**Kick-off: hand-mounted exoskeleton for thumb therapy**

The rehabilitation clinic wants a powered exoskeleton that moves a paralysed thumb. Its therapists do this by hand today and tire within minutes. The clinic's research engineers will run the devices and service them. We build 10 a year. It is a middle-priced product.

**Fit**
- Right hands, 35 to 40 mm thick at mid-palm. Thumbs up to 20 mm wide.
- What encircles the hand covers at most 35 mm of its length. What holds the thumb bears on at most 25 mm of the first phalanx.
- At most 400 g on the hand.
- On and off without tools. The padding on the palm and the back of the hand is renewed for each wearer.

**Motion and force**
- Carry the phalanx at least 50 mm, from spread beside the palm to flexed across it. Tilt it through at least 40° anywhere on that path. All of this is under control.
- Give 5 N at the thumb throughout a 20-minute session, in any hand attitude.
- In a fault, never put more than 30 N on the thumb.
- With or without power, the mechanism must not lock straight or fold over with a thumb in it.

**Connections**
- The clinic's bench unit supplies 6 V at up to 6 A and one half-duplex serial line. It holds the controller, the fuses and the stop switch.
- One plug at the wrist, released with a fingertip.

**Surroundings**
- Dry and indoors, wiped down between wearers, always with a therapist present.

**Making it**
- Our prototype workshop builds it. Ten a year pays for no moulds or dies. The shop cannot lay fibre or process fibre-filled plastics.

**Design reasoning**

## What the thumb asks for

The brief comes down to three controlled movements: two across the palm, because each thumb takes its own path, and one tilt. The working load is 5 N for 20 minutes and the fault load is 30 N at most. Both act at the phalanx, well out from anything I can fasten to. The hand is paralysed, so every gram on it counts.

## Where the motors sit

| Choice | Option | At the brief's limits | Result |
|---|---|---|---|
| Drive | Motors in line with the thumb's joints | Axes must match joints that differ on every hand; a 26 mm motor sits between thumb and palm | Out |
| | Cables from the forearm | They only pull: two for each movement, six in all, kept tight against the thumb | Out |
| | Linkage from a band to one thumb cuff | Motors stay on the hand; no axis has to match a joint | Chosen |
| Tilt | Motor on the cuff | 34 g on the thumb, and the cuff can still yaw | Out |
| | Third chain from the wrist | About 67 g of links, but it also holds the yaw | Chosen |

The yaw decides the second choice. Two planar chains, the cuff and the base make six links with six hinges: 3 × 5 − 2 × 6 = 3 freedoms. Two motors leave one free, and the third chain's swivel takes it away.

## Two chains across the palm

Chains A-C-E and B-D-F have links of 58 mm, and the cuff spans 60 mm between E and F. With the thumb spread, F stands about 104 mm from B. Links of 58 reach 116 mm; links of 50 would reach only 100.

Each crank is a 3 mm plate screwed to its servo's horn. Each coupler is a pair of 2.5 mm plates round the 3 mm eyes. The pins are 6 mm and run in acetal bushes 4 mm long. At 27 N the bush pressure is 27 / (6 × 4) = 1.1 MPa.

## The chain that tilts and steadies the cuff

Servo H hangs in a swivelling cradle, 69 mm below the planar links. Two links of 94 mm lead from it to a lug 30 mm below the cuff's axis. Hub arms on the horn and on an idler carry the first link from both sides.

Stiffness sets the material. The first link is a bar of 12 × 4 mm, free over 54.5 mm. Under 5 N sideways at its end it bends 5 × 54.5³ / (3 × 1,700 × 64) = 2.5 mm in PA12, and 0.06 mm in aluminium. Both links are therefore aluminium. The nylon strut that carries the cradle gets a 2 mm aluminium cover, which also shuts in the leads.

## Torque at the three servos

One type of servo drives all three axes: 32.5 × 26 × 26 mm, 6 V, 2 A, 1.1 N m peak. Three draw 6 A, which is the bench unit's limit. No lasting torque is published, so I take 0.4 N m.

| Axis | Needed for 5 N and the links' weight (estimate) | Taken as lasting |
|---|---|---|
| A | 0.35 N m | 0.4 |
| B | 0.40 N m in full flexion | 0.4 |
| H | 0.21 N m | 0.4 |

A plain check for A and B: 5 N × 58 mm = 0.29 N m, before weight and link angles. The cranks at A and B load the servos' own output bearings, for which I have no radial rating. The maker must give one before release, or the cranks need bearings of their own.

## Stops that need no power

- Two hardened 2 mm pins in the lower plate of coupler DF run in tracks cut into the rims of the eyes. One stops elbow D at 155°.
- The other stops F while DF still leans 3° from the line EF.
- A nose on the cuff's lug meets the stay of the last link at 148°, 32° short of straight.

The controller turns back before them, at 150° and 143° for the two elbows.

## Holding on to the hand

The band is 30 mm high and hinged on 3 mm pins. Shut, it leaves 31 mm between its 1 mm foam liners. A heel stops it after 26°, with about 46 mm at mid-palm. A flap and a 25 mm strap of loop tape close it. The flap lies on the back of the hand too, and bare it would leave that part without padding, so it has a self-adhesive liner of its own, 14 × 28 mm. The thumb lies in a cuff 20 mm long with a 24 mm seat, under a 12 mm strap.

## Pieces, materials and processes

| Pieces | Material | Process | What it asks of the shape |
|---|---|---|---|
| Under base, upper base, flap, holders, cradle and cover, swivel arms, spacers, cuff | PA12 | Powder printing | Pivot bores reamed; M2 inserts for threads |
| Cranks, couplers, hub arms, sides of link IJ | Aluminium 6061-T6 | Cut from sheet, reamed, painted | Flat outlines |
| Forked link | Aluminium 6061-T6 | Milled from a block | 2 mm fillets inside the fork |
| Strut cover | Aluminium 5052-H32 | Cut, bent, painted | One joggle |
| Yokes | Aluminium 6061-T6 | Turned, then milled | Round ball end, flatted to an eye |
| Link, hinge, elbow and lug pins | Stainless 303 | Turned | Clip grooves or a collar |
| Swivel pins, link stay | Steel 11SMnPb30 | Turned, blackened | Knurled seats |
| Straps, liners | Fabric, foam | Cut; tapes sewn | Flat strips |

None of this needs a mould or a die, and the shop handles no fibre: the printed nylon is unfilled. Bought parts are the servos with their horns, the idler hub, bushes, E-clips, dowels, screws, inserts, staples, a cable tie, the servo plugs and the nine-pole socket.

## Leads

Three leads of three cores run in channels on the hand's side to one latching socket at the wrist. Lead B keeps its slack in a pocket at the band's hinge. Lead H is tied to the cradle and crosses the swivel in a free loop of 25 mm. A flared opening in the strut lets a fingertip reach the latch.

The bench cable curls up from its plug into an open hook on the strut's edge. A tie there would have to be undone each time the plug is pulled. Nine cores of 0.9 mm fill a round of 3.3 mm, and a soft jacket of 0.85 mm makes the cable 5 mm thick. The hook's mouth is 4.5 mm wide, so the jacket gives by 0.5 mm and a finger lifts the cable out. A ring of shrink tube on the cable, 7 mm thick and just below the hook, keeps a pull off the latch.

## Assembly and service

Servo A goes on the under base first. The wrist drive is built as a unit and set on its lower swivel arm, and the upper arm then closes it in. The leads go in before the strut cover and the liners. The upper base is pinned on next, then the cuff with its last link, and the couplers close the chains. Clips and M2 screws open again for service. Servos A and B come off with their holders once the liner is peeled off, the plug pulled out, and the crank and the holder's four screws undone. Servo H leaves its cradle only after its plug, both hub arms, the horn and the idler hub, four cover screws and one screw in its back.

## Check against the brief

| Target | Verdict |
|---|---|
| Hands 35 to 40 mm | Met: 31 to about 46 mm |
| Thumb 20 mm wide, 25 mm of phalanx | Met: 24 mm seat, 20 mm long |
| 35 mm round the hand | Met: 30 mm |
| 400 g | Met: 317 g specified; the drawn pieces come to an estimated 354 g, so the first one is weighed |
| 50 mm travel | About 58 mm with the band 4° open, which is a hand of only about 33 mm; not shown for 35 to 40 mm, where it has to be worked out and tested |
| 40° tilt | About 50° in full flexion and 70° spread, at the same opening; to be worked out and tested at those of the brief's hands |
| 5 N for 20 minutes | Missed on the stop at F, where about 3.5 N holds the linkage; elsewhere to be tested: B has no margin on an assumed rating |
| 30 N in a fault | Missed if the current settings fail: an estimated 70 N; to be tested: 27 N from A and B with the servos' cut-outs set, and H's push on top |
| No locking or folding | Three stops fitted; to be tested over the band's range |
| 6 V, 6 A, one serial line | Met, at the limit |
| One plug, fingertip release | Met: the latch yields to a fingertip, and a finger lifts the cable out of its open hook |
| Wiped down between wearers | Missed by the fabric straps, which are stapled and sewn on; the liners are renewed, and whether the bare printed nylon wipes clean is to be tested. Both straps must become smooth polyurethane, with holes that close on a stud; where the studs sit, how far apart the holes lie and what holds the fixed ends have to be worked out |
| No tools, renewable padding | Met for straps and padding: loop tape, self-adhesive liners on the band and the flap. Open for the distance from A to B, which has to be measured |
| 10 a year, no moulds or dies | Met |
| Middle price | Not shown: the bought parts and the shop's hours have to be costed |

Weak spots, all still open:
- The 30 N limit rests on current settings. Two stalled servos give 1.1 / 0.058 = 19 N each at their crank tips, 38 N together, and more as an elbow straightens: at 150° one coupler alone pushes with 19 / sin 150° = 38 N. Full flexion is worse: elbow C folds to 32°, coupler CE pushes with 19 / sin 32° = 36 N, and with B's pull and the third chain's side thrust an estimated 70 N reach the thumb. The cuff needs a force sensor that feels a push from any side and cuts the power of all three drives without the controller, within the 46 g still free. It must trip above the 5 N of therapy and far enough below 30 N for the drives to run out, which is to be tested. Its type and its seat in the cuff have to be worked out.
- There is no force sensor yet. Therapy force is worked out from motor current, and gear friction blurs it, so it needs checking against a spring scale.
- Under 5 N the cuff yields an estimated 2° in yaw, and the strut lets it tilt about 3°. The clinic must say whether its therapy allows that; if not, the third chain must become stiffer against the yaw, and the strut and its cover against the tilt.
- A thumb that pulls with more than about 3.5 N in full flexion can hold the linkage on the stop at F. That stop must act at a greater lean, where B can draw the cuff off against 5 N and the 50 mm of travel are kept; the angle has to be worked out, and the pose for putting the robot on, which now leans 6°, moves with it.
- The distance between A and B must be measured on each wearer for the controller's limits. To do that without a rule or caliper, the band's hinge needs a scale of its angle.
- The cuff has no padding. It must get a 1 mm liner like the band's, which leaves 22 mm for the thumb.

## 70 N on a paralysed thumb

The force sensor, the greater lean at F, the polyurethane straps, the cuff's liner and the hinge's scale are not in the model that follows yet, and all five must be made before release.

design.py (build123d, millimetres) builds the pieces and their assembly, and ends with product, the parts list, where each made piece names the folder of its shop programs. Its other words: bodies: what moves as one, the first standing still; joins: how the copies of a body hold; joints: a tree, each at 0 in the pose drawn; flexible: thin and springy; stops: copies that meet at the end of a range; loops: pins that close a linkage; cables: drawn only; order: each copy with the way it comes from, and how far; show: about six seconds of the product at work; stands: false if it is held, hung or bolted down; mounted: what a wall, door or bench holds; slings: cloth or cord fast to two bodies; bends: pressed aside as the other moves; in_place: wound, tied or threaded where it sits; carries: the load of its use; yearly: how many are made in a year; spec: the ratings, loads, sizes and flows of such a product; drives: what moves each axis; tools: tool points with their payload; tolerances: datums, sizes and fits that matter, by piece. Part 1 of 3:

FILE: design.py
"""Thumb rehabilitation exoskeleton: a (2-RRU)-URR parallel linkage on a band round the right hand.

The palm faces -y, the thumb is at +x, the fingers point up. Chains A-C-E and B-D-F place the thumb
cuff in the link plane, chain G-H-I-J tilts it about EF. Servos drive A, B and H.
"""
import math

from build123d import *


# ---- Linkage. Heights count from the link plane, x and y from axis A.
CRANK_L = 58  # AC and BD
COUPLER_L = 58  # CE and DF
SPAN_EF = 60
LONG_L = 94  # HI and IJ
LUG_L = 30  # from EF to J
OFFSET = 20  # from the plane of link HI to that of link IJ
AXIS_G = (0, 3)
H_DROP = 69
BAND_HINGE = (38, 58)
HINGE_TO_B = (-38, 43)  # with the band shut on a hand of 33
FLAP_HINGE = (-17, -32.5)  # from B

# ---- Pose
BAND_OPEN = 4
SWIVEL = -5
REACH = 58  # from G to the cuff's middle, along the plane of link HI
TILT = 45  # of the lug, out from plumb

# ---- Travel from that pose, in which the robot is put on. Three stops keep the chains off their dead points, whatever the band's angle.
A_RANGE, H_LEAST = (-45, 36), -22
LEAN_STOP = 3  # of coupler DF from the line EF, toward the hand; the planar chains' dead point lies 15 or more further on
ELBOW_STOP = 155  # between crank BD and coupler DF
J_STOP = 148  # between the lug and link IJ, where the stay meets the lug's nose; the dead point is at 180
BAND_WIDE = 26  # from shut to the heel of the band's hinge

# ---- The controller's limits. It takes the band's angle from the span AB, which is measured on each wearer.
HOME = {"A": 0, "B": -9, "H": -7}  # every exercise starts and ends here; the therapy load and the links' weight ask 0.35 N m of B
B_LEAST = -18
B_MOST = {A_RANGE[0]: B_LEAST, -30: -17, -15: -13, 0: -7.5, 18: 2, A_RANGE[1]: 13}  # A: B; under this line they ask 0.4 N m at most
ELBOW_MOST, J_MOST = ELBOW_STOP - 5, J_STOP - 5  # so the least B follows A and the band, and the most H follows the reach: see H_MOST
J_LEAST = 68  # and so does the least H: at 62 the stay would meet the cuff's other side; see H_FLOOR
THERAPY_N, YIELD_N = 5, 6  # the cuff's force is worked out from the servos' currents and the pose; over the second, the cuff backs off
CUT_OUT_N, TOGETHER_N = 8, 23  # should that fail, A and B go slack at the first on their longest lever in the pose, and sooner if together they could pass the second
H_CUT_OUT = 0.25  # N m

# ---- Pivots
PIN_D = 6
RUN = 0.04  # off a shaft that runs
CLOSE_RUN = 0.03  # off a ground journal
PRESS = 0.06  # on a knurled seat or a plastic bush
CLOSE_PRESS = 0.03  # on a ground seat
LEAD_IN = 0.3
EDGE = 0.6  # broken where the skin meets a print
BLEND = 1.5  # at the roots of ears and lugs, and round the corners of prints
END_PLAY = 0.1  # at each face of a pivot in metal
PRINT_PLAY = 0.2  # at each face whose place a print sets
BUSH_D = 8  # polymer bushes in the eyes
EYE_BUSH_L = 4  # it stands out of its eye both ways, and the coupler's plates run on its ends
ELBOW_BUSH_D, ELBOW_BUSH_L = 10, 16  # sintered bronze, through the eye at I and the offset spacer
CLIP_5, CLIP_3, CLIP_2 = (5, 11, 0.7), (3.2, 7, 0.6), (2.3, 6, 0.6)  # DIN 6799: groove, outside, thickness
GROOVE_PLAY = 0.05
PIN_END, LINK_PIN_END, YOKE_END = 1.4, 2, 1  # beyond a clip's groove
HINGE_PIN_D = 3
STOP_D, STOP_L, STOP_C = 2, 6, 0.35  # ISO 8734: two stop pins stand in the lower plate of coupler DF
STOP_SEAT_D = 1.98  # a dowel reamer's press size
STOP_AT, TRACK_W = 6.3, 3  # from the pivot; each runs in a track that is centred on the eye's rim, between the plates
ELBOW_FREE, LEAN_FREE = 70, 70  # the tracks' other ends, which the pins don't reach

# ---- Screws
M2, M2_CLEAR, M2_GRIP, M2_L = 2, 2.4, 3, 6
M2_HEAD_BORE, M2_SUNK_D, M2_SUNK_L = 4.4, 4.48, 5
DOWEL_D, DOWEL_L, DOWEL_OUT = 2, 4, 1.3  # between the fork and the driving hub arm
DOWEL_SLIP_D, DOWEL_PILOT, DOWEL_RUN_OUT = 2.05, 1.8, 0.5  # they are pressed into the fork and slip into the arm
DOWEL_SEAT_D = STOP_SEAT_D  # in the fork
INSERT_D, INSERT_L, INSERT_HOLE = 3, 3, 4.2  # heat-set inserts

# ---- Serial servo. Origin: on the output's axis, in the output face; +z to its back, +y to its socket end.
SERVO_L, SERVO_W, SERVO_H, SERVO_NOSE, SERVO_CORNER = 32.5, 26, 26, 9, 4
SERVO_TAIL = SERVO_L - SERVO_NOSE
SERVO_SEAMS = (8, 21)  # between the case's three parts
CASE_SCREW_X, CASE_SCREW_Y, CASE_SCREW_SINK, CASE_SCREW_L = 10.5, 20.5, 1.3, 16
FIXING_Y = 16.5
IDLER_D, IDLER_H, IDLER_RING_D, IDLER_RING_H = 7, 3.2, 12.5, 0.6
TICKS, TICK_STEP, TICK_R, TICK_L = 7, 22.5, 11, 2.2
SPLINE_D, SPLINE_ROOT, SPLINE_TEETH, SPLINE_H, OUTPUT_DEPTH = 6, 5.4, 20, 3, 7
HORN_D, HORN_H, HORN_GAP, HORN_PCD, HORN_HOLES = 16, 4, 0.7, 12, 8
SPIGOT_D, SPIGOT_H, HORN_CLEAR = 7.5, 1.5, 2.2
PLUG_X, PLUG_Z, PLUG_W, PLUG_T, PLUG_L = -2, 24, 5.4, 3.2, 5  # three-pole plug
PLUG_GRIP, PLUG_PLAY = 2.5, 0.5  # it stands out of the case by its grip
KEYWAY_W, KEYWAY_L, KEYWAY_PITCH = 0.8, 2.5, 1.6
PLUG_WAY = PLUG_W + 2 * PLUG_PLAY

# ---- Green links
PLATE_T, COUPLER_T = 3, 2.5
LINK_W = 13
CRANK_HUB_D = 16.5
ARM_HUB_D, ARM_W, ARM_SCREWS = 17, 12, (27, 33.5)
ARM_DOWELS = [(25, 3), (36, -2.7)]
SERVO_Z = PLATE_T / 2 + HORN_H
COUPLER_IN = (EYE_BUSH_L + END_PLAY) / 2
COUPLER_PLAY = 0.3  # at a link pin's lower clip, for two painted sheets at their thickest
LINK_CLIP = [COUPLER_IN + COUPLER_T + play for play in (END_PLAY / 2, COUPLER_PLAY)]  # near face of the upper and of the lower one
ARM_IN = SERVO_H / 2 + HORN_H

# ---- Servo holder, in the servo's coordinates
HOLDER_W, HOLDER_NOSE, SEAT_Y, HOLDER_CHAMFER = 30.6, 11.4, 24, 2
TAB_Y, TAB_T, TAB_GAP, TAB_CHAMFER = 12, 2, 9, 0.8
EAR_X, EAR_Z, EAR_H, EAR_T, EAR_TIP = 19.5, (4, 22), 8, 4.5, 24

# ---- Band
BAND_LOW, BAND_H = 4, 30
BAND_TOP, BAND_MID = BAND_LOW + BAND_H, BAND_LOW + BAND_H / 2
KNUCKLE_R, KNUCKLE_SPAN, TONGUE_H, KNUCKLE_PLAY = 4, 27, 17.6, 0.3
PAD_X, PALM_PAD, BACK_PAD = (14, 24.5), 6, 9  # pads under the holder's ears, where the band curves away
HEEL = (5.2, 1.5)  # on the tongue: how far it reaches along the upper base's web, and its land
BAR_D, SLOT_W, SLOT_L, SLOT_R = 5, 3.3, 26, 1.5  # strap bar and slot
PALM_BAR = (-33, SEAT_Y + BAR_D / 2)
PALM_Y = 32.5  # the face that lies on the palm, 33 from the shut band's other face
PALM_OUT = [(14, SEAT_Y), (24, 27.5), (31, 36), (35.5, 48.5)]
PALM_FLAT, PALM_R, PALM_LEAVES = (-28, 12.5), 16, 158  # that face: flat from and to, then a round, then straight to this angle on the knuckle
TONGUE_L, BAND_END_R = 10, 2
BACK_Y = -35.5  # the face that lies on the back of the hand
BACK_OUT = [(17, -29.5), (27, -32.5), (36, -36.5), (41.5, -41.5)]
BACK_FLAT, BACK_R, BACK_END = (-2.5, 12), 34, (35, -44)
BACK_STEP = [(BACK_FLAT[0], BACK_Y), (-4.3, -32.5), (-5, -28)]
BACK_NOTCH = (-1, 9, 4.5)  # from, to and depth of the plug's notch
BACK_BAND_END = 34.5
FLAP_KNUCKLE_R, FLAP_TONGUE_H = 3.5, 12.4
FLAP_BAR, FLAP_T, FLAP_TOE = (-15.5, -6), 4, 8  # from the flap's hinge
LINER_T, LINER_W, LINER_START, LINER_SHORT = 1, 28, 1.5, 3.5  # closed-cell liners shut the leads' channels off from the skin

# ---- Strut and wrist frame, outlines in x and z
STRUT_OUT = [(-34.5, BAND_LOW), (-33.5, -12), (-32.5, -28), (-30.5, -46), (-27.5, -63), (-23.5, -80)]
STRUT_FOOT_X = -17
STRUT_IN = [(-20.5, -47), (-21.8, -30), (-22, -16), (-21, 0)]
STRUT_BLEND = 3.5
STRUT_BEND = (-3, -38)  # between these heights its hand's side leans in to the wrist
STRUT_FADE, STRUT_RIB = (-18, -74), 2.5  # its outer face follows later, and stays proud of the frame beside the swivel arms
FRAME_Y, FRAME_T, FRAME_X = 30, 6, 16
WINDOW_X, WINDOW_Z, WINDOW_R = 4, (-61, -90), 4
DRIVER_WAY = 7  # down the band's hand side, to the inserts and screws of the upper swivel arm

BRACE_T, BRACE_BEND_R, BRACE_TOP = 2, 2.5, 31.5
BRACE = [(-26.5, BRACE_TOP), (-10.5, BRACE_TOP), (-10.5, 4.5), (-18, 4.5), (-21.4, 0), (-22.4, -16), (-22.2, -30), (-20.9, -47), (-17.5, -51),
         (-14, -52), (-10.6, -57), (-10.6, -60.4), (3.7, -60.4), (3.7, -92.1), (-10.6, -92.1), (-10.6, -97.8), (-18.2, -97.8),
         *[(x + 0.4, z) for x, z in reversed(STRUT_OUT[1:])], (-33.7, 0), (-26.5, 6)]
BRACE_RECESS = [(-40, 31.8), (-7, 31.8), (-7, -45), (-10.2, -45), (-10.2, -60), (5.2, -60), (5.2, -92.5), (-10.2, -92.5), (-10.2, -110), (-40, -110)]
BRACE_SCREWS = [(-14.2, 27.8), (-23, 21), (-14.2, 8.2), (-23.6, -63), (0.2, -64), (0.2, -88.5), (-14.5, -94)]

# ---- Cradle and swivel. Origin: where G crosses H.
CRADLE_WALL, CRADLE_W = 2.3, 25.6
CRADLE_MID = SERVO_NOSE - SERVO_L / 2
CRADLE_HALF = SERVO_L / 2 + PRINT_PLAY + CRADLE_WALL
CRADLE_EAR_Y, CRADLE_EAR_T, CRADLE_EAR_H, COVER_W = 16.2, 4, 7.4, 39.2
COVER_T, COVER_SINK = 3, 1
CLAMP_GAP = 0.6  # the cover's screws clamp the servo to the front wall
CRADLE_BACK = CLAMP_GAP - SERVO_W / 2
CRADLE_TAB_X, CRADLE_TAB_H, CRADLE_TAB_Y = (-2, 3.7), 14, 16  # where the tabs end: on the output's side, and on the hand's side with its screw
CRADLE_RIB = (3, -4)  # round-topped, over the tab on the output's side: its width and its top
FINGER_WAY = 13  # to servo H's plug
BOSS_D, BOSS_H = 14, 2
FLANGED_6, FLANGED_4 = (6, 8, 4, 12, 1), (4, 5.5, 6, 9.5, 0.75)  # bore, outside, length, flange and its thickness
SWIVEL_ARM_T, SWIVEL_ARM_W, SWIVEL_ARM_R, SWIVEL_SCREW_X = 4, 24, 8, 7
REBATE_PLAY = 0.4
SWIVEL_IN = CRADLE_HALF + BOSS_H + PRINT_PLAY + FLANGED_6[4]
SWIVEL_HEAD_D, SWIVEL_HEAD_T = 8, 0.6
SWIVEL_SEAT_L = CRADLE_WALL + BOSS_H - SWIVEL_HEAD_T - 0.1
FRAME_MID = CRADLE_MID - H_DROP
FRAME_HALF = SWIVEL_IN + SWIVEL_ARM_T

BAR_W, BAR_T, EYE_D, EYE_T, EYE_RAMP = 12, 4, 16, 5, 4
CHEEK_T, FORK_BACK, FORK_FRONT = 3.8, (36, 39.5), 22.5
FORK_FILLET = 2
LONG_T, LONG_END_D = 3, 13
LONG_IN = EYE_T / 2 + PRINT_PLAY
LONG_OUT = LONG_IN + LONG_T
STACK_PLAY = 0.7  # under the outer clip at I, for two painted sheets and a print, each at its thickest
I_CLIPS = ((-EYE_T - END_PLAY) / 2 - CLIP_5[2], OFFSET - LONG_OUT - END_PLAY / 2 - CLIP_5[2], OFFSET + LONG_OUT + STACK_PLAY)  # near face of each
SPACER_L = ELBOW_BUSH_L - EYE_T - PRINT_PLAY
J_PIN_L = 16
J_SEAT_D = 10  # the pin's knurled collar in the lug
STAY_AT, STAY_D, STAY_SEAT_D = 13.8, 4.5, 3  # from J; it ties the two sides of link IJ
NOSE_REACH, NOSE_TIP, NOSE_ROOT = 14.6, 1.5, 4  # on the lug, between those sides

# ---- Thumb cuff. Origin: the middle of EF; x along the thumb, the lug at -z.
CUFF_L, CUFF_W, CUFF_TOP, CUFF_CORNER, CUFF_KEEL = 20, 41, 6, -9.5, -14.5
THUMB_W, THUMB_FLOOR, THUMB_R = 24, -6, 9
CUFF_BAR_D, CUFF_BAR, CUFF_SLOT_L = 3.5, (14, 10.3), 13.5
CLIP_POCKET_W, CLIP_WALL = 8, 1.2  # the pocket for the yoke's clip, and the wall between it and the thumb
YOKE_NECK_D = 8
YOKE_SHOULDER = SPAN_EF / 2 - CUFF_W / 2 - FLANGED_4[4] - END_PLAY  # from the eye's middle
YOKE_CLIP = YOKE_SHOULDER + FLANGED_4[2] + 2 * END_PLAY
YOKE_L = YOKE_CLIP + CLIP_3[2] + GROOVE_PLAY + YOKE_END
YOKE_COLLAR = 1.5

# ---- Straps of loop tape. Hook tape is sewn on where each lies back on itself
HAND_STRAP_W, HAND_STRAP_T = 25, 1.5
THUMB_STRAP_W, THUMB_STRAP_T = 12, 1
LAYER_GAP = 0.1
HOOK_T, HAND_HOOK_CUT, THUMB_HOOK_CUT, END_TAB_L = 1, (12, 35), (3, 20), 18  # the hook tapes stop this short of the bar and of the tail's bend or end
LOOP_HEADING, LOOP_NECK, LOOP_TAIL = 138, 9.5, 18.5  # the fixed loop on the palm bar
STAPLE_AT, STAPLE_L, STAPLE_WIRE, STAPLE_PITCH = 14, 7, 0.5, 9
HAND_EDGE, HAND_EDGE_R = (-39.5, 49.5), 10.5
TAIL_X, TAIL_Y, TAIL_R, TAIL_END = -55, (15, -44), 20, (-62, -66)
THUMB_ARCH, THUMB_ARCH_R = (0, 5), 11
THUMB_SEAM, THUMB_SEAM_R = 118, 9.8  # the sewn end lies under the arch, this far round
THUMB_TAIL_LIFT, THUMB_TAIL_R, THUMB_TAIL_END = 72, 10, (52, 24)

# ---- Leads of three cores, laid in channels under the liners and the strut cover
LEAD_T, LEAD_BEND = 0.9, 3.7
CHANNEL_W, CHANNEL_DEPTH, CHANNEL_Z, LEAD_SINK = 3.4, 1.4, 17.5, 0.8
SLACK_AT, SLACK_R = (9.5, 193), 7  # the pocket in which lead B has its slack, from the band's hinge
TRUNK_W, TRUNK_LANE = 6.2, 1.5 * LEAD_T
TRUNK = [(-8, CHANNEL_Z + TRUNK_LANE), (-17, 14.8), (-23.6, 4.4), (-27.3, -11), (-27, -30), (-25.3, -46), (-20.5, -55), (-14, -61), (-11.2, -67)]
CONNECTOR_AT, CONNECTOR_LEAN = STRUT_OUT[-1], 14  # the base's nine-pole socket
CONNECTOR_W, CONNECTOR_T, CONNECTOR_L, CONNECTOR_PITCH, CONNECTOR_FLANGE = 20, 4.5, 8, 2, (22.5, 1.5)
LATCH_AT, LATCH_L, LATCH_W = 2.5, 2, 5  # the socket's window for the plug's latch, from its mouth
LATCH_WAY, LATCH_FLARE = (5, 10), 2  # the strut is open over it for a fingertip: depth from the mouth and width
CABLE_HOOK, CABLE_HOOK_Z, CABLE_HOOK_ROOT = (-36.5, 27.5), (-36, -28), 6  # on the strut's edge, for the bench cable of 5: its middle, its two ends, and its reach into the strut
CABLE_HOOK_D, CABLE_HOOK_T, CABLE_HOOK_MOUTH = 5.2, 2, 4.5
WIRING_BAY = [(-18.5, -68.7), (-14.5, -66), (-8, -66), (-8, -80), (-2, -82), (-2, -86), (-14, -87)]
BAY_DEPTH, BAY_FROM, BAY_RAMP = 3, 0.85, (-56, -65)  # its floor lies under the contacts; the leads come down to them in the trunk's end, between these heights
FAN_BEND, FAN_X = 3, -7.5  # the cores part there for their poles

# ---- Lead H turns up under the cradle and is tied to it; from the tie its parted cores curl in a free loop into the frame's window
TIE_W, TIE_T, TIE_HEAD, TIE_PLAY = 2.5, 1, (5, 4.7, 3.6), 0.7
TIE_Z, TIE_BRIDGE_W, TIE_BRIDGE = -21.1, 3, (14.6, 16.8)  # the bridge in the cradle's tab that the tie goes round: from and to in y
TIE_FOOT = 0.8
TURN_POCKET, TURN_POCKET_Y = (17, 8.5, 1), 13.5  # in the swivel arm, under the lead's turn
LOOP_Z, LOOP_MOUTH_R = -84, 2.5  # its channel under the strut cover, and the channel's rounded mouth
LOOP = [((1.5, 19.1, -13.3), (0.7, 0.55, 0.45)), ((7, 28.1, -81.6), (0, 1, -0.3))]  # points and directions: from the cradle, and from the base

LOW = (Align.CENTER, Align.CENTER, Align.MIN)
HIGH = (Align.CENTER, Align.CENTER, Align.MAX)


# ---------------------------------------------------------------- geometry helpers
def polar(length, degrees):
    return Vector(length * math.cos(math.radians(degrees)), length * math.sin(math.radians(degrees)))


def heading(a, b):
    return math.degrees(math.atan2(b.Y - a.Y, b.X - a.X))


def elbow(a, b, first, second, side):
    """The pivot between two links that reach from a to b; side 1 is left of that line."""
    span = (b - a).length
    return a + polar(first, heading(a, b) + side * math.degrees(math.acos((first**2 + span**2 - second**2) / (2 * first * span))))


def at(place, x=0, y=0, z=0):
    return tuple((place * Pos(x, y, z)).position)


def way(place, x=0, y=0, z=0):
    return tuple((place * Pos(x, y, z)).position - place.position)


def block(x0, x1, y0, y1, z0, z1, mode=Mode.ADD):
    with Locations(((x0 + x1) / 2, (y0 + y1) / 2, (z0 + z1) / 2)):
        Box(abs(x1 - x0), abs(y1 - y0), abs(z1 - z0), mode=mode)


def bore(d, depth):
    Cylinder(d / 2, depth, align=HIGH, mode=Mode.SUBTRACT)


def seat(d, depth):
    """A through bore with a lead-in at both mouths."""
    bore(d, depth)
    Cone(d / 2, d / 2 + LEAD_IN, LEAD_IN, align=HIGH, mode=Mode.SUBTRACT)
    with Locations((0, 0, -depth)):
        Cone(d / 2 + LEAD_IN, d / 2, LEAD_IN, align=LOW, mode=Mode.SUBTRACT)


def turned(profile):
    """The half section of a turned piece, from points (radius, z)."""
    with BuildSketch(Plane.XZ) as section:
        with BuildLine():
            Polyline(profile, close=True)
        make_face()
    return section.sketch


def strap_runs(turns):
    """A strap laid round circles (centre, radius; left turns positive, its ends 0): each run's heading, and each turn's angle."""
    runs = [heading(a, b) - math.degrees(math.asin((rb - ra) / (b - a).length)) for (a, ra), (b, rb) in zip(turns, turns[1:])]
    return runs, [(out - into) % 360 if r > 0 else -((into - out) % 360) for into, out, (_, r) in zip(runs, runs[1:], turns[1:])]


def strap_point(turns, k, degrees, side=0):
    return turns[k][0] + polar(side - turns[k][1], degrees + 90)


def alongside(turns, side, cut=(0, 0)):
    """The same way, that far to its left, and cut shorter at its two ends."""
    runs, _ = strap_runs(turns)
    return [(strap_point(turns, 0, runs[0], side) + polar(cut[0], runs[0]), 0), *[(centre, r - side) for centre, r in turns[1:-1]],
            (strap_point(turns, -1, runs[-1], side) - polar(cut[1], runs[-1]), 0)]


def strap_line(turns):
    runs, angles = strap_runs(turns)
    with BuildLine(mode=Mode.PRIVATE) as line:
        for k, run in enumerate(runs):
            Line(strap_point(turns, k, run), strap_point(turns, k + 1, run))
            if k < len(angles):
                ThreePointArc([strap_point(turns, k + 1, run + share * angles[k]) for share in (0, 0.5, 1)])
    return line.wire()


def strap_section(turns, thickness, plane=Plane.XY):
    sides = [alongside(turns, side * thickness / 2) for side in (1, -1)]
    lines = [strap_line(side) for side in sides]
    with BuildSketch(plane) as section:
        with BuildLine():
            add(lines)
            for end in (0, -1):
                Line(sides[0][end][0], sides[1][end][0])
        make_face()
    return section.sketch


# ---------------------------------------------------------------- where the links stand
J_FLAT = Vector(REACH, H_DROP) + polar(LUG_L, TILT - 90)  # from H, in the plane of the third chain
I_FLAT = elbow(Vector(), J_FLAT, LONG_L, LONG_L, -1)
BASE = Pos(0, 0, H_DROP - I_FLAT.Y + EYE_D / 2)
UPPER = BASE * Pos(*BAND_HINGE) * Rot(0, 0, -BAND_OPEN) * Pos(*HINGE_TO_B)
FLAP = UPPER * Pos(*FLAP_HINGE)
CRADLE = BASE * Pos(*AXIS_G, -H_DROP) * Rot(0, 0, SWIVEL)
LEVEL = CRADLE * Pos(REACH, OFFSET, H_DROP)
CUFF = LEVEL * Rot(0, -TILT, 0)
YOKES = [LEVEL * Pos(0, -SPAN_EF / 2), LEVEL * Pos(0, SPAN_EF / 2) * Rot(0, 0, 180)]
A, B, E, F = BASE.position, UPPER.position, YOKES[0].position, YOKES[1].position
C, D = elbow(A, E, CRANK_L, COUPLER_L, -1), elbow(B, F, CRANK_L, COUPLER_L, 1)
CRANKS = [Pos(a) * Rot(0, 0, heading(a, b)) for a, b in ((A, C), (B, D))]
COUPLERS = [Pos(a) * Rot(0, 0, heading(a, b)) for a, b in ((C, E), (D, F))]
FORK = CRADLE * Rot(-90, 0, 0) * Rot(0, 0, -heading(Vector(), I_FLAT))  # z along H, toward the hand
LONG = CRADLE * Pos(I_FLAT.X, OFFSET, I_FLAT.Y) * Rot(-90, 0, 0) * Rot(0, 0, -heading(I_FLAT, J_FLAT))
PIVOT_I = LONG * Pos(0, 0, -OFFSET)


def h_for(reach, angle):
    """Servo H's angle at which lug and link IJ make that angle."""
    across = (polar(LUG_L, angle) - Vector(LONG_L, 0)).length
    return heading(Vector(), I_FLAT) - heading(Vector(), elbow(Vector(), Vector(reach, H_DROP), LONG_L, across, -1))


def at_span(point, span):
    """Where a point of yoke F lies when it is that far from B, with A at its most. It counts from F, along the reach and along EF."""
    low, high = SWIVEL - 10, SWIVEL + 25
    for _ in range(30):
        cradle = BASE * Pos(*AXIS_G) * Rot(0, 0, (low + high) / 2)
        c = (cradle.inverse() * Pos(A + polar(CRANK_L, heading(A, C) + A_RANGE[1]))).position
        reach = c.X + math.sqrt(COUPLER_L**2 - (OFFSET - SPAN_EF / 2 - c.Y)**2)
        place = (cradle * Pos(reach, OFFSET + SPAN_EF / 2) * Pos(point)).position
        low, high = ((low + high) / 2, high) if (place - B).length > span else (low, (low + high) / 2)
    return place


H_STOP = h_for(REACH, J_STOP)
REACHES = range(20, 111, 10)
H_MOST = {reach: h_for(reach, J_MOST) for reach in REACHES}  # -7 at a reach of 30, 1.7 at 60, 3 at 80
H_FLOOR = {reach: max(h_for(reach, J_LEAST), H_LEAST) for reach in REACHES}  # it rises to -18 with the thumb spread
F_STOPPED = at_span(Vector(), (polar(COUPLER_L, ELBOW_STOP) - Vector(CRANK_L, 0)).length)
D_STOPPED = (elbow(B, F_STOPPED, CRANK_L, COUPLER_L, 1), at_span(polar(COUPLER_L, 90 + LEAN_STOP), CRANK_L))
B_RANGE = [heading(B, d) - heading(B, D) for d in D_STOPPED]  # from the elbow's stop to the one at F

SERVO_ON_BASE, SERVO_ON_UPPER = Pos(0, 0, SERVO_Z), Pos(0, 0, SERVO_Z) * Rot(0, 0, 180)
SERVOS = [BASE * SERVO_ON_BASE, UPPER * SERVO_ON_UPPER, CRADLE * Rot(-90, 0, 0) * Pos(0, 0, -SERVO_H / 2)]
OUTPUTS = [CRANKS[0] * SERVO_ON_BASE, CRANKS[1] * SERVO_ON_BASE, FORK * Pos(0, 0, -SERVO_H / 2)]
FLIP = Rot(180, 0, 0)
HUBS = [o * Pos(0, 0, -HORN_H) * FLIP for o in OUTPUTS] + [FORK * Pos(0, 0, ARM_IN)]  # the faces that the links lie on

# The faces on the hand: of both bands seen from above, of the strut seen from the thumb.
PALM_FACE = [(Vector(PALM_FLAT[0], PALM_Y), 0), (Vector(PALM_FLAT[1], PALM_Y + PALM_R), PALM_R), (Vector(BAND_HINGE) + polar(KNUCKLE_R, PALM_LEAVES), 0)]
BACK_FACE = [(Vector(BACK_FLAT[0], BACK_Y), 0), (Vector(BACK_FLAT[1], BACK_Y - BACK_R), -BACK_R), (Vector(BACK_END), 0)]
WRIST_Y = FRAME_Y + FRAME_T
STRUT_FACE = [(Vector(PALM_Y, BAND_TOP), 0), (Vector(PALM_Y + BRACE_BEND_R, STRUT_BEND[0]), BRACE_BEND_R),
              (Vector(WRIST_Y - BRACE_BEND_R - BRACE_T, STRUT_BEND[1]), -BRACE_BEND_R - BRACE_T), (Vector(WRIST_Y, FRAME_MID - FRAME_HALF - 1), 0)]
PALM_LINER = alongside(PALM_FACE, LINER_T / 2, (LINER_START, LINER_SHORT))
BACK_LINER = alongside(BACK_FACE, -LINER_T / 2, (0, LINER_SHORT))
FLAP_LINER = [(Vector(x, FLAP_BAR[1] - (FLAP_T + LINER_T) / 2), 0)  # from the strap's slot to the toe's round
              for x in (FLAP_BAR[0] + BAR_D / 2 + SLOT_W + LINER_START, FLAP_TOE - FLAP_T / 2)]
LINER_TONGUE_L = TONGUE_L - LINER_SHORT
TRUNK_LINE = Edge.make_spline([Vector(p) for p in TRUNK], tangents=[Vector(-1, 0), Vector(0, -1)], scale=False)

# Screw places: the origin lies on the piece that takes the thread, z points to the head.
EAR_SEATS = [Pos(side * EAR_X, SEAT_Y, z) * Rot(90, 0, 0) for side in (-1, 1) for z in EAR_Z]
TAB_SEATS = [Pos(side * CASE_SCREW_X, CASE_SCREW_Y) * FLIP for side in (-1, 1)]
CASE_SEATS = [Pos(side * CASE_SCREW_X, y, SERVO_H - CASE_SCREW_SINK) for side in (-1, 1) for y in (0, CASE_SCREW_Y)]
HORN_SEATS = [Rot(0, 0, 90 * k) * Pos(HORN_PCD / 2, 0) for k in range(4)]
FORK_SEATS = [turn * Pos(x, 0, ARM_IN) for turn in (FLIP, Pos()) for x in ARM_SCREWS]
DOWEL_SEATS = [Pos(x, y) for x, y in ARM_DOWELS]  # on the hub arm's inner face
FIXING_SEAT = Pos(0, FIXING_Y, SERVO_H)
BRACE_SEATS = [Pos(x, (PALM_Y if z > 0 else WRIST_Y) - BRACE_T, z) * Rot(-90, 0, 0) for x, z in BRACE_SCREWS]
COVER_SEATS = [Pos(CRADLE_BACK, y * CRADLE_EAR_Y, CRADLE_MID + z * (CRADLE_HALF - CRADLE_EAR_H / 2)) * Rot(0, -90, 0) for y in (-1, 1) for z in (-1, 1)]
SWIVEL_ENDS = [Pos(), Rot(0, 180, 0)]  # above and below
SWIVEL_ARMS = [Pos(*AXIS_G, FRAME_MID) * end * Pos(0, 0, SWIVEL_IN) for end in SWIVEL_ENDS]
SWIVEL_ROOT = FRAME_Y - AXIS_G[1]
ARM_SEATS = [Pos(side * SWIVEL_SCREW_X, SWIVEL_ROOT + FRAME_T / 2) for side in (-1, 1)]
SWIVEL_PINS = [CRADLE * Pos(0, 0, CRADLE_MID) * end * Pos(0, 0, CRADLE_HALF + BOSS_H - SWIVEL_SEAT_L) for end in SWIVEL_ENDS]
LINK_PINS = [c * Pos(x, 0) for c in COUPLERS for x in (0, COUPLER_L)]
HINGE_PINS = [BASE * Pos(*BAND_HINGE, BAND_MID) * Rot(0, 0, 180), FLAP * Pos(0, 0, BAND_MID) * Rot(0, 0, 30)]
YOKE_AXES = [y * Rot(-90, 0, 0) * Rot(0, 0, turn) for y, turn in zip(YOKES, (180, 0))]  # z along the shank, x toward the hand
STOP_SEATS = [Pos(x, 0, COUPLER_T) for x in (STOP_AT, COUPLER_L - STOP_AT)]  # on the stop plate's outer face
TIE = Pos(PLUG_X, TIE_BRIDGE[0], TIE_Z)  # on the back of its bridge
CUFF_SIDES = [Pos(0, side * CUFF_W / 2) * Rot(-90 * side, 0, 0) for side in (-1, 1)]
CONNECTOR = Pos(CONNECTOR_AT[0], WRIST_Y - BRACE_T - CONNECTOR_T / 2, CONNECTOR_AT[1]) * Rot(0, -CONNECTOR_LEAN, 0)

# The hand strap is stapled round the palm bar, runs round the hand's edge and the flap's bar, and lies back on itself.
HAND_WRAP = (BAR_D + LAYER_GAP + HAND_STRAP_T) / 2
HAND_LAYER = HAND_STRAP_T + LAYER_GAP
LOOP_START = Vector(PALM_BAR) + polar(HAND_WRAP, LOOP_HEADING + 90)
HAND_STRAP = [
    (LOOP_START + polar(LOOP_TAIL, LOOP_HEADING) + polar(HAND_LAYER, LOOP_HEADING - 90), 0),
    (LOOP_START + polar(LOOP_NECK, LOOP_HEADING) + polar(HAND_LAYER + HAND_WRAP, LOOP_HEADING - 90), HAND_WRAP),
    (Vector(PALM_BAR), -HAND_WRAP),
    (LOOP_START + polar(LOOP_TAIL + 0.5, LOOP_HEADING) + polar(BAR_D, LOOP_HEADING - 90), -BAR_D),
    (Vector(HAND_EDGE), -HAND_EDGE_R),
    (Vector(at(FLAP, *FLAP_BAR)[:2]), HAND_WRAP),
    (Vector(HAND_EDGE), HAND_EDGE_R + HAND_LAYER + HOOK_T),
    (Vector(TAIL_X + TAIL_R, TAIL_Y[0]), TAIL_R),
    (Vector(TAIL_X - TAIL_R, TAIL_Y[1]), -TAIL_R),
    (Vector(TAIL_END), 0),
]
HAND_HOOK = alongside(HAND_STRAP[-5:-1], (HAND_STRAP_T + HOOK_T) / 2, HAND_HOOK_CUT)
END_TAB = alongside(HAND_STRAP[-2:], (HAND_STRAP_T + HOOK_T) / 2, ((HAND_STRAP[-1][0] - alongside(HAND_STRAP[-2:], 0)[0][0]).length - END_TAB_L, 0))
STAPLES = [Pos(LOOP_START + polar(STAPLE_AT, LOOP_HEADING)) * Pos(0, 0, side * STAPLE_PITCH / 2) * Rot(0, 0, LOOP_HEADING) * Rot(-90, 0, 0) * Pos(0, 0, HAND_STRAP_T / 2) for side in (-1, 1)]

# The thumb strap is sewn round one bar of the cuff, runs over the thumb and round the other, and lies back on itself.
THUMB_WRAP = (CUFF_BAR_D + LAYER_GAP + THUMB_STRAP_T) / 2
THUMB_LAYER = THUMB_STRAP_T + LAYER_GAP
THUMB_STRAP = [
    (Vector(THUMB_ARCH) + polar(THUMB_SEAM_R, THUMB_SEAM) + polar(1.5, THUMB_SEAM + 90), 0),
    (Vector(THUMB_ARCH), -THUMB_SEAM_R),
    (Vector(CUFF_BAR), THUMB_WRAP),
    (Vector(THUMB_ARCH), THUMB_ARCH_R),
    (Vector(-CUFF_BAR[0], CUFF_BAR[1]), -THUMB_WRAP),
    (Vector(THUMB_ARCH), -THUMB_ARCH_R - THUMB_LAYER - HOOK_T),
    (Vector(CUFF_BAR) + polar(THUMB_WRAP + THUMB_LAYER + HOOK_T + THUMB_TAIL_R, THUMB_TAIL_LIFT), THUMB_TAIL_R),
    (Vector(THUMB_TAIL_END), 0),
]
THUMB_HOOK = alongside(THUMB_STRAP[-4:], -(THUMB_STRAP_T + HOOK_T) / 2, THUMB_HOOK_CUT)


# ---------------------------------------------------------------- printed pieces
def strap_bar(bar):
    """Opens a strap slot beside a round bar at the end of a band."""
    with BuildSketch(Plane.XZ.offset(-bar[1]), mode=Mode.PRIVATE) as slot:
        with Locations((bar[0] + BAR_D / 2 + SLOT_W, BAND_MID)):
            RectangleRounded(2 * BAR_D + SLOT_W, SLOT_L, SLOT_R, align=(Align.MAX, Align.CENTER))
    extrude(slot.sketch, amount=1.5 * BAR_D, both=True, mode=Mode.SUBTRACT)
    with Locations((*bar, BAND_MID)):
        Cylinder(BAR_D / 2, BAND_H)


def ear_pad(side, depth, ears):
    """A pad under one ear of the holder or under two, with their chamfered outline."""
    with BuildSketch(Plane.XZ.offset(-side * SEAT_Y), mode=Mode.PRIVATE) as pad:
        with Locations((sum(PAD_X) / 2, SERVO_Z + (ears[0] + ears[-1]) / 2)):
            Rectangle(PAD_X[1] - PAD_X[0], ears[-1] - ears[0] + EAR_H)
        chamfer(pad.vertices().group_by(Axis.X)[-1], HOLDER_CHAMFER)
    extrude(pad.sketch, amount=depth, dir=(0, side, 0))


def strut_side(front, back):
    """The strut seen from the thumb, between two faces: each has its y at the band and at the wrist, and the heights between which it leans."""
    low = FRAME_MID - FRAME_HALF
    with BuildSketch(Plane.YZ) as side:
        with BuildLine():
            for band, wrist, lean in (front, back):
                Line((band, BAND_TOP), (band, lean[0]))
                Spline((band, lean[0]), (wrist, lean[1]), tangents=((0, -1), (0, -1)))
                Line((wrist, lean[1]), (wrist, low))
            Line((front[0], BAND_TOP), (back[0], BAND_TOP))
            Line((front[1], low), (back[1], low))
        make_face()
    return side.sketch


def under_skin(outline, near, far, mode):
    """An outline in x and z, between two depths under the strut's hand side."""
    layer = strap_section(alongside(STRUT_FACE, -(near + far) / 2), far - near, Plane.YZ)
    with BuildPart(mode=Mode.PRIVATE) as patch:
        extrude(outline, amount=2 * WRIST_Y, dir=(0, 1, 0))
        extrude(layer, amount=2 * WRIST_Y, both=True, mode=Mode.INTERSECT)
    add(patch.part, mode=mode)


def upright(corners):
    with BuildSketch(Plane.XZ, mode=Mode.PRIVATE) as outline:
        with BuildLine():
            Polyline(corners, close=True)
        make_face()
    return outline.sketch


def channel(curve, width, plane=Plane.XY, steps=32):
    """A band of even width along a smooth line."""
    sides = [[curve @ (k / steps) + (curve % (k / steps)).rotate(Axis.Z, turn) * width / 2 for k in range(steps + 1)] for turn in (90, -90)]
    with BuildSketch(plane) as band:
        with BuildLine():
            for side in sides:
                Spline(side)
            for end in (0, -1):
                Line(sides[0][end], sides[1][end])
        make_face()
    return band.sketch


def band_channel(face, hinge):
    """Lead B's channel along the hand's side of a band, and the pocket for its slack at the hinge."""
    extrude(strap_section(face, 2 * CHANNEL_DEPTH, Plane.XY.offset(CHANNEL_Z)), amount=CHANNEL_W / 2, both=True, mode=Mode.SUBTRACT)
    with Locations(Pos(Vector(hinge) + polar(*SLACK_AT)) * Pos(0, 0, CHANNEL_Z)):
        Cylinder(SLACK_R, CHANNEL_W, mode=Mode.SUBTRACT)


def plug_way(side, face_y, depth, to_x):
    """The servo's plug is passed through the band and plugged in before the holder is screwed on; its lead comes down the hand's side to the channel."""
    x, top = side * PLUG_X, SERVO_Z + SERVO_H + PLUG_PLAY
    block(x - PLUG_WAY / 2, x + PLUG_WAY / 2, side * SEAT_Y, face_y, SERVO_Z + PLUG_Z - LEAD_BEND - 1, top, Mode.SUBTRACT)
    block(x + side * PLUG_WAY / 2, to_x, face_y - side * depth, face_y, CHANNEL_Z - CHANNEL_W / 2, top - PLUG_T, Mode.SUBTRACT)


def skin_edges(part, line):
    """The upper and lower rims of a band on the hand's side."""
    rims = part.edges().group_by(Axis.Z)[0] + part.edges().group_by(Axis.Z)[-1]
    return [e for e in rims if line.distance_to(Vector((e @ 0.5).X, (e @ 0.5).Y)) < 0.01]


def make_under_base():
    top, low = FRAME_MID + FRAME_HALF, FRAME_MID - FRAME_HALF
    palm = alongside(PALM_FACE, 0, (0, TONGUE_L))
    palm_line, deep = strap_line(palm), BRACE_T + CHANNEL_DEPTH
    with BuildPart() as base:
        # strut and C-shaped wrist frame
        with BuildSketch(Plane.XZ):
            with BuildLine():
                Spline(*STRUT_OUT, (STRUT_FOOT_X, low))
                Polyline((STRUT_FOOT_X, low), (FRAME_X, low), (FRAME_X, top), (STRUT_IN[0][0] + STRUT_BLEND, top))
                Spline((STRUT_IN[0][0] + STRUT_BLEND, top), STRUT_IN[0], tangents=((-1, 0), (-0.1, 1)))
                Spline(STRUT_IN, tangents=((-0.1, 1), (0.1, 1)))
                Spline(STRUT_IN[-1], (STRUT_IN[-1][0] + STRUT_BLEND, BAND_LOW), tangents=((0.1, 1), (1, 0.4)))
                Line((STRUT_IN[-1][0] + STRUT_BLEND, BAND_LOW), STRUT_OUT[0])
            make_face()
        extrude(amount=-2 * WRIST_Y)
        extrude(strut_side((SEAT_Y, FRAME_Y - STRUT_RIB, STRUT_FADE), (PALM_Y, WRIST_Y, STRUT_BEND)), amount=2 * WRIST_Y, both=True, mode=Mode.INTERSECT)
        chamfer(base.edges().filter_by(GeomType.BSPLINE).filter_by(lambda e: e.center().X < STRUT_FOOT_X), EDGE)
        block(-(SWIVEL_ARM_W + REBATE_PLAY) / 2, FRAME_X, SEAT_Y, FRAME_Y, low, top, Mode.SUBTRACT)
        with BuildSketch(Plane.XZ):
            with Locations((WINDOW_X + FRAME_X, sum(WINDOW_Z) / 2)):
                RectangleRounded(2 * FRAME_X, WINDOW_Z[0] - WINDOW_Z[1], WINDOW_R)
        extrude(amount=-2 * WRIST_Y, mode=Mode.SUBTRACT)
        fillet(base.edges().filter_by(Axis.Y).group_by(Axis.X)[-1], BLEND)
        # palm band
        with BuildPart() as band:
            with BuildSketch(Plane.XY.offset(BAND_LOW)):
                with BuildLine():
                    Line((PALM_BAR[0], SEAT_Y), PALM_OUT[0])
                    Spline(PALM_OUT, tangents=((1, 0), (0.25, 1)))
                    Line(PALM_OUT[-1], palm[-1][0])
                    add(palm_line)
                    Polyline(palm[0][0], (PALM_BAR[0], SEAT_Y + BAR_D), (PALM_BAR[0], SEAT_Y))
                make_face()
            extrude(amount=BAND_H)
            rims = band.edges().filter_by(Plane.XY)
            fillet(rims.group_by(lambda e: e.center().Y)[-1], BAND_END_R)
            chamfer(skin_edges(band, palm_line), EDGE)
        strap_bar(PALM_BAR)
        ear_pad(1, PALM_PAD, EAR_Z)
        # hinge tongue; its heel meets the upper base's web when the band is wide open
        with BuildSketch(Plane.XY.offset(BAND_MID - TONGUE_H / 2)):
            Polygon(palm[-1][0], Vector(PALM_OUT[-2]) + (-1, 1), Vector(BAND_HINGE) + polar(KNUCKLE_R, -28), PALM_FACE[-1][0], align=None)
            with Locations(BAND_HINGE):
                Circle(KNUCKLE_R)
            web = BACK_BAND_END + HINGE_TO_B[0]
            with Locations(Pos(*BAND_HINGE) * Rot(0, 0, -BAND_WIDE)):
                Polygon(polar(KNUCKLE_R - 0.1, 70), (web + HEEL[1], HEEL[0]), (web, HEEL[0]), (web, 0), align=None)
        extrude(amount=TONGUE_H)
        with Locations((*BAND_HINGE, BAND_MID + TONGUE_H / 2)):
            seat(HINGE_PIN_D, TONGUE_H)
        # the bench cable's hook, open away from the hand
        with BuildSketch(Plane.XY.offset(CABLE_HOOK_Z[0])):
            with Locations(CABLE_HOOK):
                Circle(CABLE_HOOK_D / 2 + CABLE_HOOK_T)
                Rectangle(CABLE_HOOK_ROOT, CABLE_HOOK_D + 2 * CABLE_HOOK_T, align=(Align.MIN, Align.CENTER))
                Circle(CABLE_HOOK_D / 2, mode=Mode.SUBTRACT)
                Rectangle(CABLE_HOOK_MOUTH, CABLE_HOOK_D, align=(Align.CENTER, Align.MAX), mode=Mode.SUBTRACT)
        extrude(amount=CABLE_HOOK_Z[1] - CABLE_HOOK_Z[0])
        # rebates for the swivel arms, and the driver's way to the upper one
        with Locations(SWIVEL_ARMS):
            with Locations((0, SWIVEL_ROOT + FRAME_T / 2)):
                Box(SWIVEL_ARM_W + REBATE_PLAY, 3 * FRAME_T, 2 * SWIVEL_ARM_T, align=LOW, mode=Mode.SUBTRACT)
        with Locations([SWIVEL_ARMS[0] * s for s in ARM_SEATS]):
            Cylinder(DRIVER_WAY / 2, BAND_TOP - low, align=LOW, mode=Mode.SUBTRACT)
        # the strut cover's recess; under it the leads' channels, the wiring bay, and the socket's pocket with the way to its latch
        under_skin(upright(BRACE_RECESS), -1, BRACE_T, Mode.SUBTRACT)
        under_skin(channel(TRUNK_LINE, TRUNK_W, Plane.XZ), 0, deep, Mode.SUBTRACT)
        under_skin(upright(WIRING_BAY), 0, BRACE_T + BAY_DEPTH, Mode.SUBTRACT)
        under_skin(channel(TRUNK_LINE.trim(BAY_FROM, 1), TRUNK_W + 2 * PRINT_PLAY, Plane.XZ), 0, BRACE_T + BAY_DEPTH, Mode.SUBTRACT)
        with BuildSketch(Plane.XY.offset(LOOP_Z)):
            floor = WRIST_Y - deep
            Polygon((FAN_X, floor), (WINDOW_X, floor), (WINDOW_X, FRAME_Y), (FRAME_X, FRAME_Y), (FRAME_X, WRIST_Y), (FAN_X, WRIST_Y), align=None)
            fillet(vertices().sort_by_distance((WINDOW_X, floor))[0], LOOP_MOUTH_R)
        extrude(amount=CHANNEL_W / 2, both=True, mode=Mode.SUBTRACT)
        with Locations(CONNECTOR):
            Box(2 * (CONNECTOR_L + PRINT_PLAY), CONNECTOR_T + 2 * PRINT_PLAY, CONNECTOR_W + 2 * PRINT_PLAY, mode=Mode.SUBTRACT)
            with Locations((CONNECTOR_L - CONNECTOR_FLANGE[1] / 2, 0)):
                Box(CONNECTOR_FLANGE[1] + 2 * PRINT_PLAY, CONNECTOR_T + 2 * PRINT_PLAY, CONNECTOR_FLANGE[0] + 2 * PRINT_PLAY, mode=Mode.SUBTRACT)
        for depth, flare in ((0, 0), (2 * LATCH_FLARE, 2 * LATCH_FLARE)):
            with BuildSketch(Plane(CONNECTOR * Pos(0, -CONNECTOR_T / 2 - depth) * Rot(90, 0, 0))):
                RectangleRounded(2 * (LATCH_WAY[0] + flare), LATCH_WAY[1] + 2 * flare, LATCH_FLARE + flare)
        loft(mode=Mode.SUBTRACT)
        # the leads' ways under the liner
        plug_way(1, PALM_Y, deep, TRUNK[0][0] - 1)
        block(TRUNK[0][0], PALM_FLAT[1], PALM_Y - deep, PALM_Y, CHANNEL_Z - CHANNEL_W / 2, CHANNEL_Z + CHANNEL_W / 2, Mode.SUBTRACT)
        band_channel(alongside(PALM_FACE, 0, (PLUG_X - PALM_FLAT[0], LINER_SHORT)), BAND_HINGE)
        with Locations([SERVO_ON_BASE * s for s in EAR_SEATS] + [arm * s for arm in SWIVEL_ARMS for s in ARM_SEATS] + BRACE_SEATS):
            bore(INSERT_D, INSERT_HOLE)
    return base.part

def make_upper_base():
    hinge, back_line = (-HINGE_TO_B[0], -HINGE_TO_B[1]), strap_line(BACK_FACE)
    with BuildPart() as base:
        with BuildSketch(Plane.XY.offset(BAND_LOW)):
            with BuildLine():
                Polyline((-EAR_TIP, -SEAT_Y), (BACK_OUT[0][0], -SEAT_Y), BACK_OUT[0])
                Spline(BACK_OUT)
                Line(BACK_OUT[-1], BACK_END)
                add(back_line)
                ThreePointArc(BACK_STEP)
                Polyline(BACK_STEP[-1], (-EAR_TIP, BACK_STEP[-1][1]), (-EAR_TIP, -SEAT_Y))
            make_face()
        extrude(amount=BAND_H)
        chamfer(skin_edges(base, back_line), EDGE)
        with Locations((*hinge, BAND_MID)):
            Cylinder(KNUCKLE_R, KNUCKLE_SPAN)
        for z in EAR_Z:
            ear_pad(-1, BACK_PAD, [z])
        # knuckles of the band hinge: stepped for the clips, and open between them for the tongue
        for side in (-1, 1):
            block(BACK_BAND_END, 2 * hinge[0], hinge[1] + 1.5 * KNUCKLE_R, 2 * hinge[1], BAND_MID + side * KNUCKLE_SPAN / 2, BAND_MID + side * BAND_H, Mode.SUBTRACT)
            with Locations((*hinge, BAND_MID + side * (KNUCKLE_SPAN + BAND_H) / 2)):
                Cylinder(KNUCKLE_R + 0.5, BAND_H, mode=Mode.SUBTRACT)
        gap = TONGUE_H + 2 * KNUCKLE_PLAY
        block(BACK_BAND_END, 2 * hinge[0], -SEAT_Y, 2 * hinge[1], BAND_MID - gap / 2, BAND_MID + gap / 2, Mode.SUBTRACT)
        with Locations((*hinge, BAND_MID)):
            Cylinder(KNUCKLE_R + 1, gap, mode=Mode.SUBTRACT)
        # knuckles of the flap hinge
        for side in (-1, 1):
            with BuildSketch(Plane.XY.offset(BAND_MID + side * KNUCKLE_SPAN / 2)):
                with Locations(FLAP_HINGE):
                    Circle(FLAP_KNUCKLE_R)
                    Polygon((FLAP_KNUCKLE_R, 0), (FLAP_KNUCKLE_R + 1, 5), (-FLAP_KNUCKLE_R - 3, 5), (-FLAP_KNUCKLE_R, 0), align=None)
            extrude(amount=-side * ((KNUCKLE_SPAN - FLAP_TONGUE_H) / 2 - KNUCKLE_PLAY))
        with Locations([(*p, BAND_MID + KNUCKLE_SPAN / 2) for p in (hinge, FLAP_HINGE)]):
            seat(HINGE_PIN_D, KNUCKLE_SPAN)
        with Locations([SERVO_ON_UPPER * s for s in EAR_SEATS]):
            bore(INSERT_D, INSERT_HOLE)
        # the plug's notch; lead B's way under the liner
        block(*BACK_NOTCH[:2], -SEAT_Y, -SEAT_Y - BACK_NOTCH[2], SERVO_Z + PLUG_Z - PLUG_T, BAND_TOP, Mode.SUBTRACT)
        plug_way(-1, BACK_Y, CHANNEL_DEPTH, PLUG_WAY)
        band_channel(alongside(BACK_FACE, 0, (-PLUG_X - BACK_FLAT[0], 0)), hinge)
    return base.part


def make_flap():
    face = FLAP_BAR[1] + FLAP_T / 2
    with BuildPart() as flap:
        with BuildSketch(Plane.XY.offset(BAND_LOW)):
            with Locations(((FLAP_BAR[0] + FLAP_TOE) / 2, FLAP_BAR[1])):
                SlotOverall(FLAP_TOE - FLAP_BAR[0], FLAP_T)
        extrude(amount=BAND_H)
        chamfer(flap.edges().group_by(Axis.Z)[0] + flap.edges().group_by(Axis.Z)[-1], EDGE)
        strap_bar(FLAP_BAR)
        with BuildSketch(Plane.XY.offset(BAND_MID - FLAP_TONGUE_H / 2)):
            Circle(FLAP_KNUCKLE_R)
            Polygon((-FLAP_KNUCKLE_R, 0), (-FLAP_KNUCKLE_R - 2, face), (FLAP_KNUCKLE_R + 2, face), (FLAP_KNUCKLE_R, 0), align=None)
        extrude(amount=FLAP_TONGUE_H)
        with Locations((0, 0, BAND_MID + FLAP_TONGUE_H / 2)):
            seat(HINGE_PIN_D, FLAP_TONGUE_H)
    return flap.part


def make_servo_holder():
    half, pocket = HOLDER_W / 2, SERVO_W / 2 + PRINT_PLAY
    with BuildPart() as holder:
        with BuildSketch() as wall:
            with Locations((0, (SEAT_Y - HOLDER_NOSE) / 2)):
                Rectangle(HOLDER_W, SEAT_Y + HOLDER_NOSE)
            chamfer(wall.vertices().group_by(Axis.Y)[0], HOLDER_CHAMFER)
        extrude(amount=SERVO_H)
        with BuildSketch(Plane.XZ.offset(-SEAT_Y)) as ears:
            with Locations([(0, z) for z in EAR_Z]):
                Rectangle(2 * EAR_TIP, EAR_H)
            chamfer(ears.vertices(), HOLDER_CHAMFER)
            with Locations((0, sum(EAR_Z) / 2)):
                Rectangle(HOLDER_W, EAR_Z[1] - EAR_Z[0])
            fillet(ears.vertices().filter_by(lambda v: abs(abs(v.X) - half) < 0.01), BLEND)
        extrude(amount=EAR_T)
        # tabs that hold the servo down
        block(-half + 1, half - 1, TAB_Y, SEAT_Y, -TAB_T, SERVO_H + TAB_T)
        block(-TAB_GAP / 2, TAB_GAP / 2, TAB_Y, SEAT_Y, -TAB_T, SERVO_H + TAB_T, Mode.SUBTRACT)
        chamfer(holder.edges().group_by(Axis.Z)[-1].filter_by(lambda e: e.center().Y < SEAT_Y - 1), TAB_CHAMFER)
        block(-IDLER_RING_D / 2 - 0.3, IDLER_RING_D / 2 + 0.3, TAB_Y, SEAT_Y, SERVO_H, SERVO_H + IDLER_RING_H + 0.2, Mode.SUBTRACT)
        with BuildSketch() as room:
            with Locations((0, (SEAT_Y - SERVO_NOSE - PRINT_PLAY) / 2)):
                Rectangle(2 * pocket, SEAT_Y + SERVO_NOSE + PRINT_PLAY)
            chamfer(room.vertices().group_by(Axis.Y)[0], HOLDER_CHAMFER + 0.5)
        extrude(amount=SERVO_H + 2 * PRINT_PLAY, mode=Mode.SUBTRACT)
        with Locations([s * Pos(0, 0, EAR_T) for s in EAR_SEATS]):
            bore(M2_CLEAR, EAR_T)
            bore(M2_HEAD_BORE, EAR_T - M2_GRIP)
        with Locations([s * Pos(0, 0, TAB_T) for s in TAB_SEATS]):
            bore(M2_CLEAR, TAB_T)
    return holder.part


def make_cradle():
    back, front = CRADLE_BACK, HOLDER_W / 2
    top, low = CRADLE_MID + CRADLE_HALF, CRADLE_MID - CRADLE_HALF
    with BuildPart() as cradle:
        with BuildSketch(Plane.XZ) as wall:
            with Locations(((back + front) / 2, CRADLE_MID)):
                Rectangle(front - back, 2 * CRADLE_HALF)
            chamfer(wall.vertices().group_by(Axis.X)[-1], HOLDER_CHAMFER)
        extrude(amount=CRADLE_W / 2, both=True)
        chamfer(cradle.edges().filter_by(Plane.XZ).filter_by(lambda e: e.center().X > back + EDGE), EDGE)
        with BuildSketch(Plane.XY.offset(top)) as flare:
            for width, reach in ((COVER_W - 2 * BLEND, CRADLE_EAR_T), (CRADLE_W, CRADLE_EAR_T + BLEND + EDGE)):
                with Locations((back + reach / 2, 0)):
                    Rectangle(reach, width)
            fillet(flare.vertices().group_by(Axis.X)[1].filter_by(lambda v: abs(v.Y) < CRADLE_TAB_Y), BLEND)
        extrude(amount=-CRADLE_WALL)
        with BuildSketch(Plane.XZ.offset(CRADLE_TAB_Y)):
            with Locations((back + CRADLE_RIB[0] / 2, CRADLE_RIB[1] - CRADLE_TAB_H / 2)):
                SlotOverall(CRADLE_TAB_H, CRADLE_RIB[0], rotation=90)
        extrude(amount=SERVO_H / 2 - CRADLE_TAB_Y)
        for z in (top - CRADLE_EAR_H / 2, low + CRADLE_EAR_H / 2):
            with BuildSketch(Plane.YZ.offset(back)) as ears:
                with Locations((0, z)):
                    Rectangle(COVER_W, CRADLE_EAR_H)
                chamfer(ears.vertices(), 1)
            extrude(amount=CRADLE_EAR_T)
        for side, end in zip((-1, 1), CRADLE_TAB_X):
            with BuildSketch(Plane.YZ.offset(back)) as tab:
                with Locations((side * CRADLE_TAB_Y / 2, low + CRADLE_TAB_H / 2)):
                    Rectangle(CRADLE_TAB_Y, CRADLE_TAB_H)
                chamfer(tab.vertices().group_by(Axis.Y)[-1].sort_by(Axis.X)[-(side > 0)], HOLDER_CHAMFER)
            extrude(amount=end - back)
        with Locations((0, 0, CRADLE_MID)):
            Cylinder(BOSS_D / 2, 2 * (CRADLE_HALF + BOSS_H))
        with BuildSketch(Plane.XZ.offset(-SERVO_H / 2)) as room:
            with Locations(((back + SERVO_W / 2) / 2, CRADLE_MID)):
                Rectangle(SERVO_W / 2 - back, SERVO_L + 2 * PRINT_PLAY)
            chamfer(room.vertices().group_by(Axis.Y)[-1].sort_by(Axis.X)[-1], HOLDER_CHAMFER + 0.5)
        extrude(amount=SERVO_H + 2 * PRINT_PLAY, mode=Mode.SUBTRACT)
        with Locations((0, 0, CRADLE_MID)):
            # seats of the swivel pins, with room for their heads
            Cylinder(SWIVEL_HEAD_D / 2 + 0.3, 2 * (CRADLE_HALF + BOSS_H - SWIVEL_SEAT_L), mode=Mode.SUBTRACT)
            with Locations([end * Pos(0, 0, CRADLE_HALF + BOSS_H) for end in SWIVEL_ENDS]):
                seat(PIN_D, SWIVEL_SEAT_L)
        # ways for the idler's ring and for the plug
        block(back, 0, 0, SERVO_H / 2 + IDLER_RING_H + 0.2, -IDLER_RING_D / 2 - 0.3, IDLER_RING_D / 2 + 0.3, Mode.SUBTRACT)
        block(PLUG_X - PLUG_WAY / 2, PLUG_X - PLUG_WAY / 2 + FINGER_WAY, PLUG_Z - SERVO_H / 2 - PLUG_T / 2 - PLUG_PLAY, CRADLE_TAB_Y, low, -SERVO_TAIL, Mode.SUBTRACT)
        # the lead's bridge, and the tie's way round it
        way_x, way_z = TIE_BRIDGE_W / 2 + TIE_T + TIE_PLAY, (TIE_W + TIE_PLAY) / 2
        block(PLUG_X - way_x, PLUG_X + way_x, SERVO_H / 2, CRADLE_TAB_Y, TIE_Z - way_z, TIE_Z + way_z, Mode.SUBTRACT)
        block(PLUG_X - TIE_BRIDGE_W / 2, PLUG_X + TIE_BRIDGE_W / 2, *TIE_BRIDGE, -SERVO_TAIL, TIE_Z + way_z + TIE_FOOT)
        # the servo's screw in the tab on the hand's side
        with Locations(Pos(0, TIE_BRIDGE[1], -FIXING_Y) * Rot(-90, 0, 0)):
            bore(M2_CLEAR, TIE_BRIDGE[1] - SERVO_H / 2)
            bore(M2_HEAD_BORE, TIE_BRIDGE[1] - SERVO_H / 2 - TAB_T)
        with Locations(COVER_SEATS):
            bore(INSERT_D, CRADLE_EAR_T + 1.2)
    return cradle.part
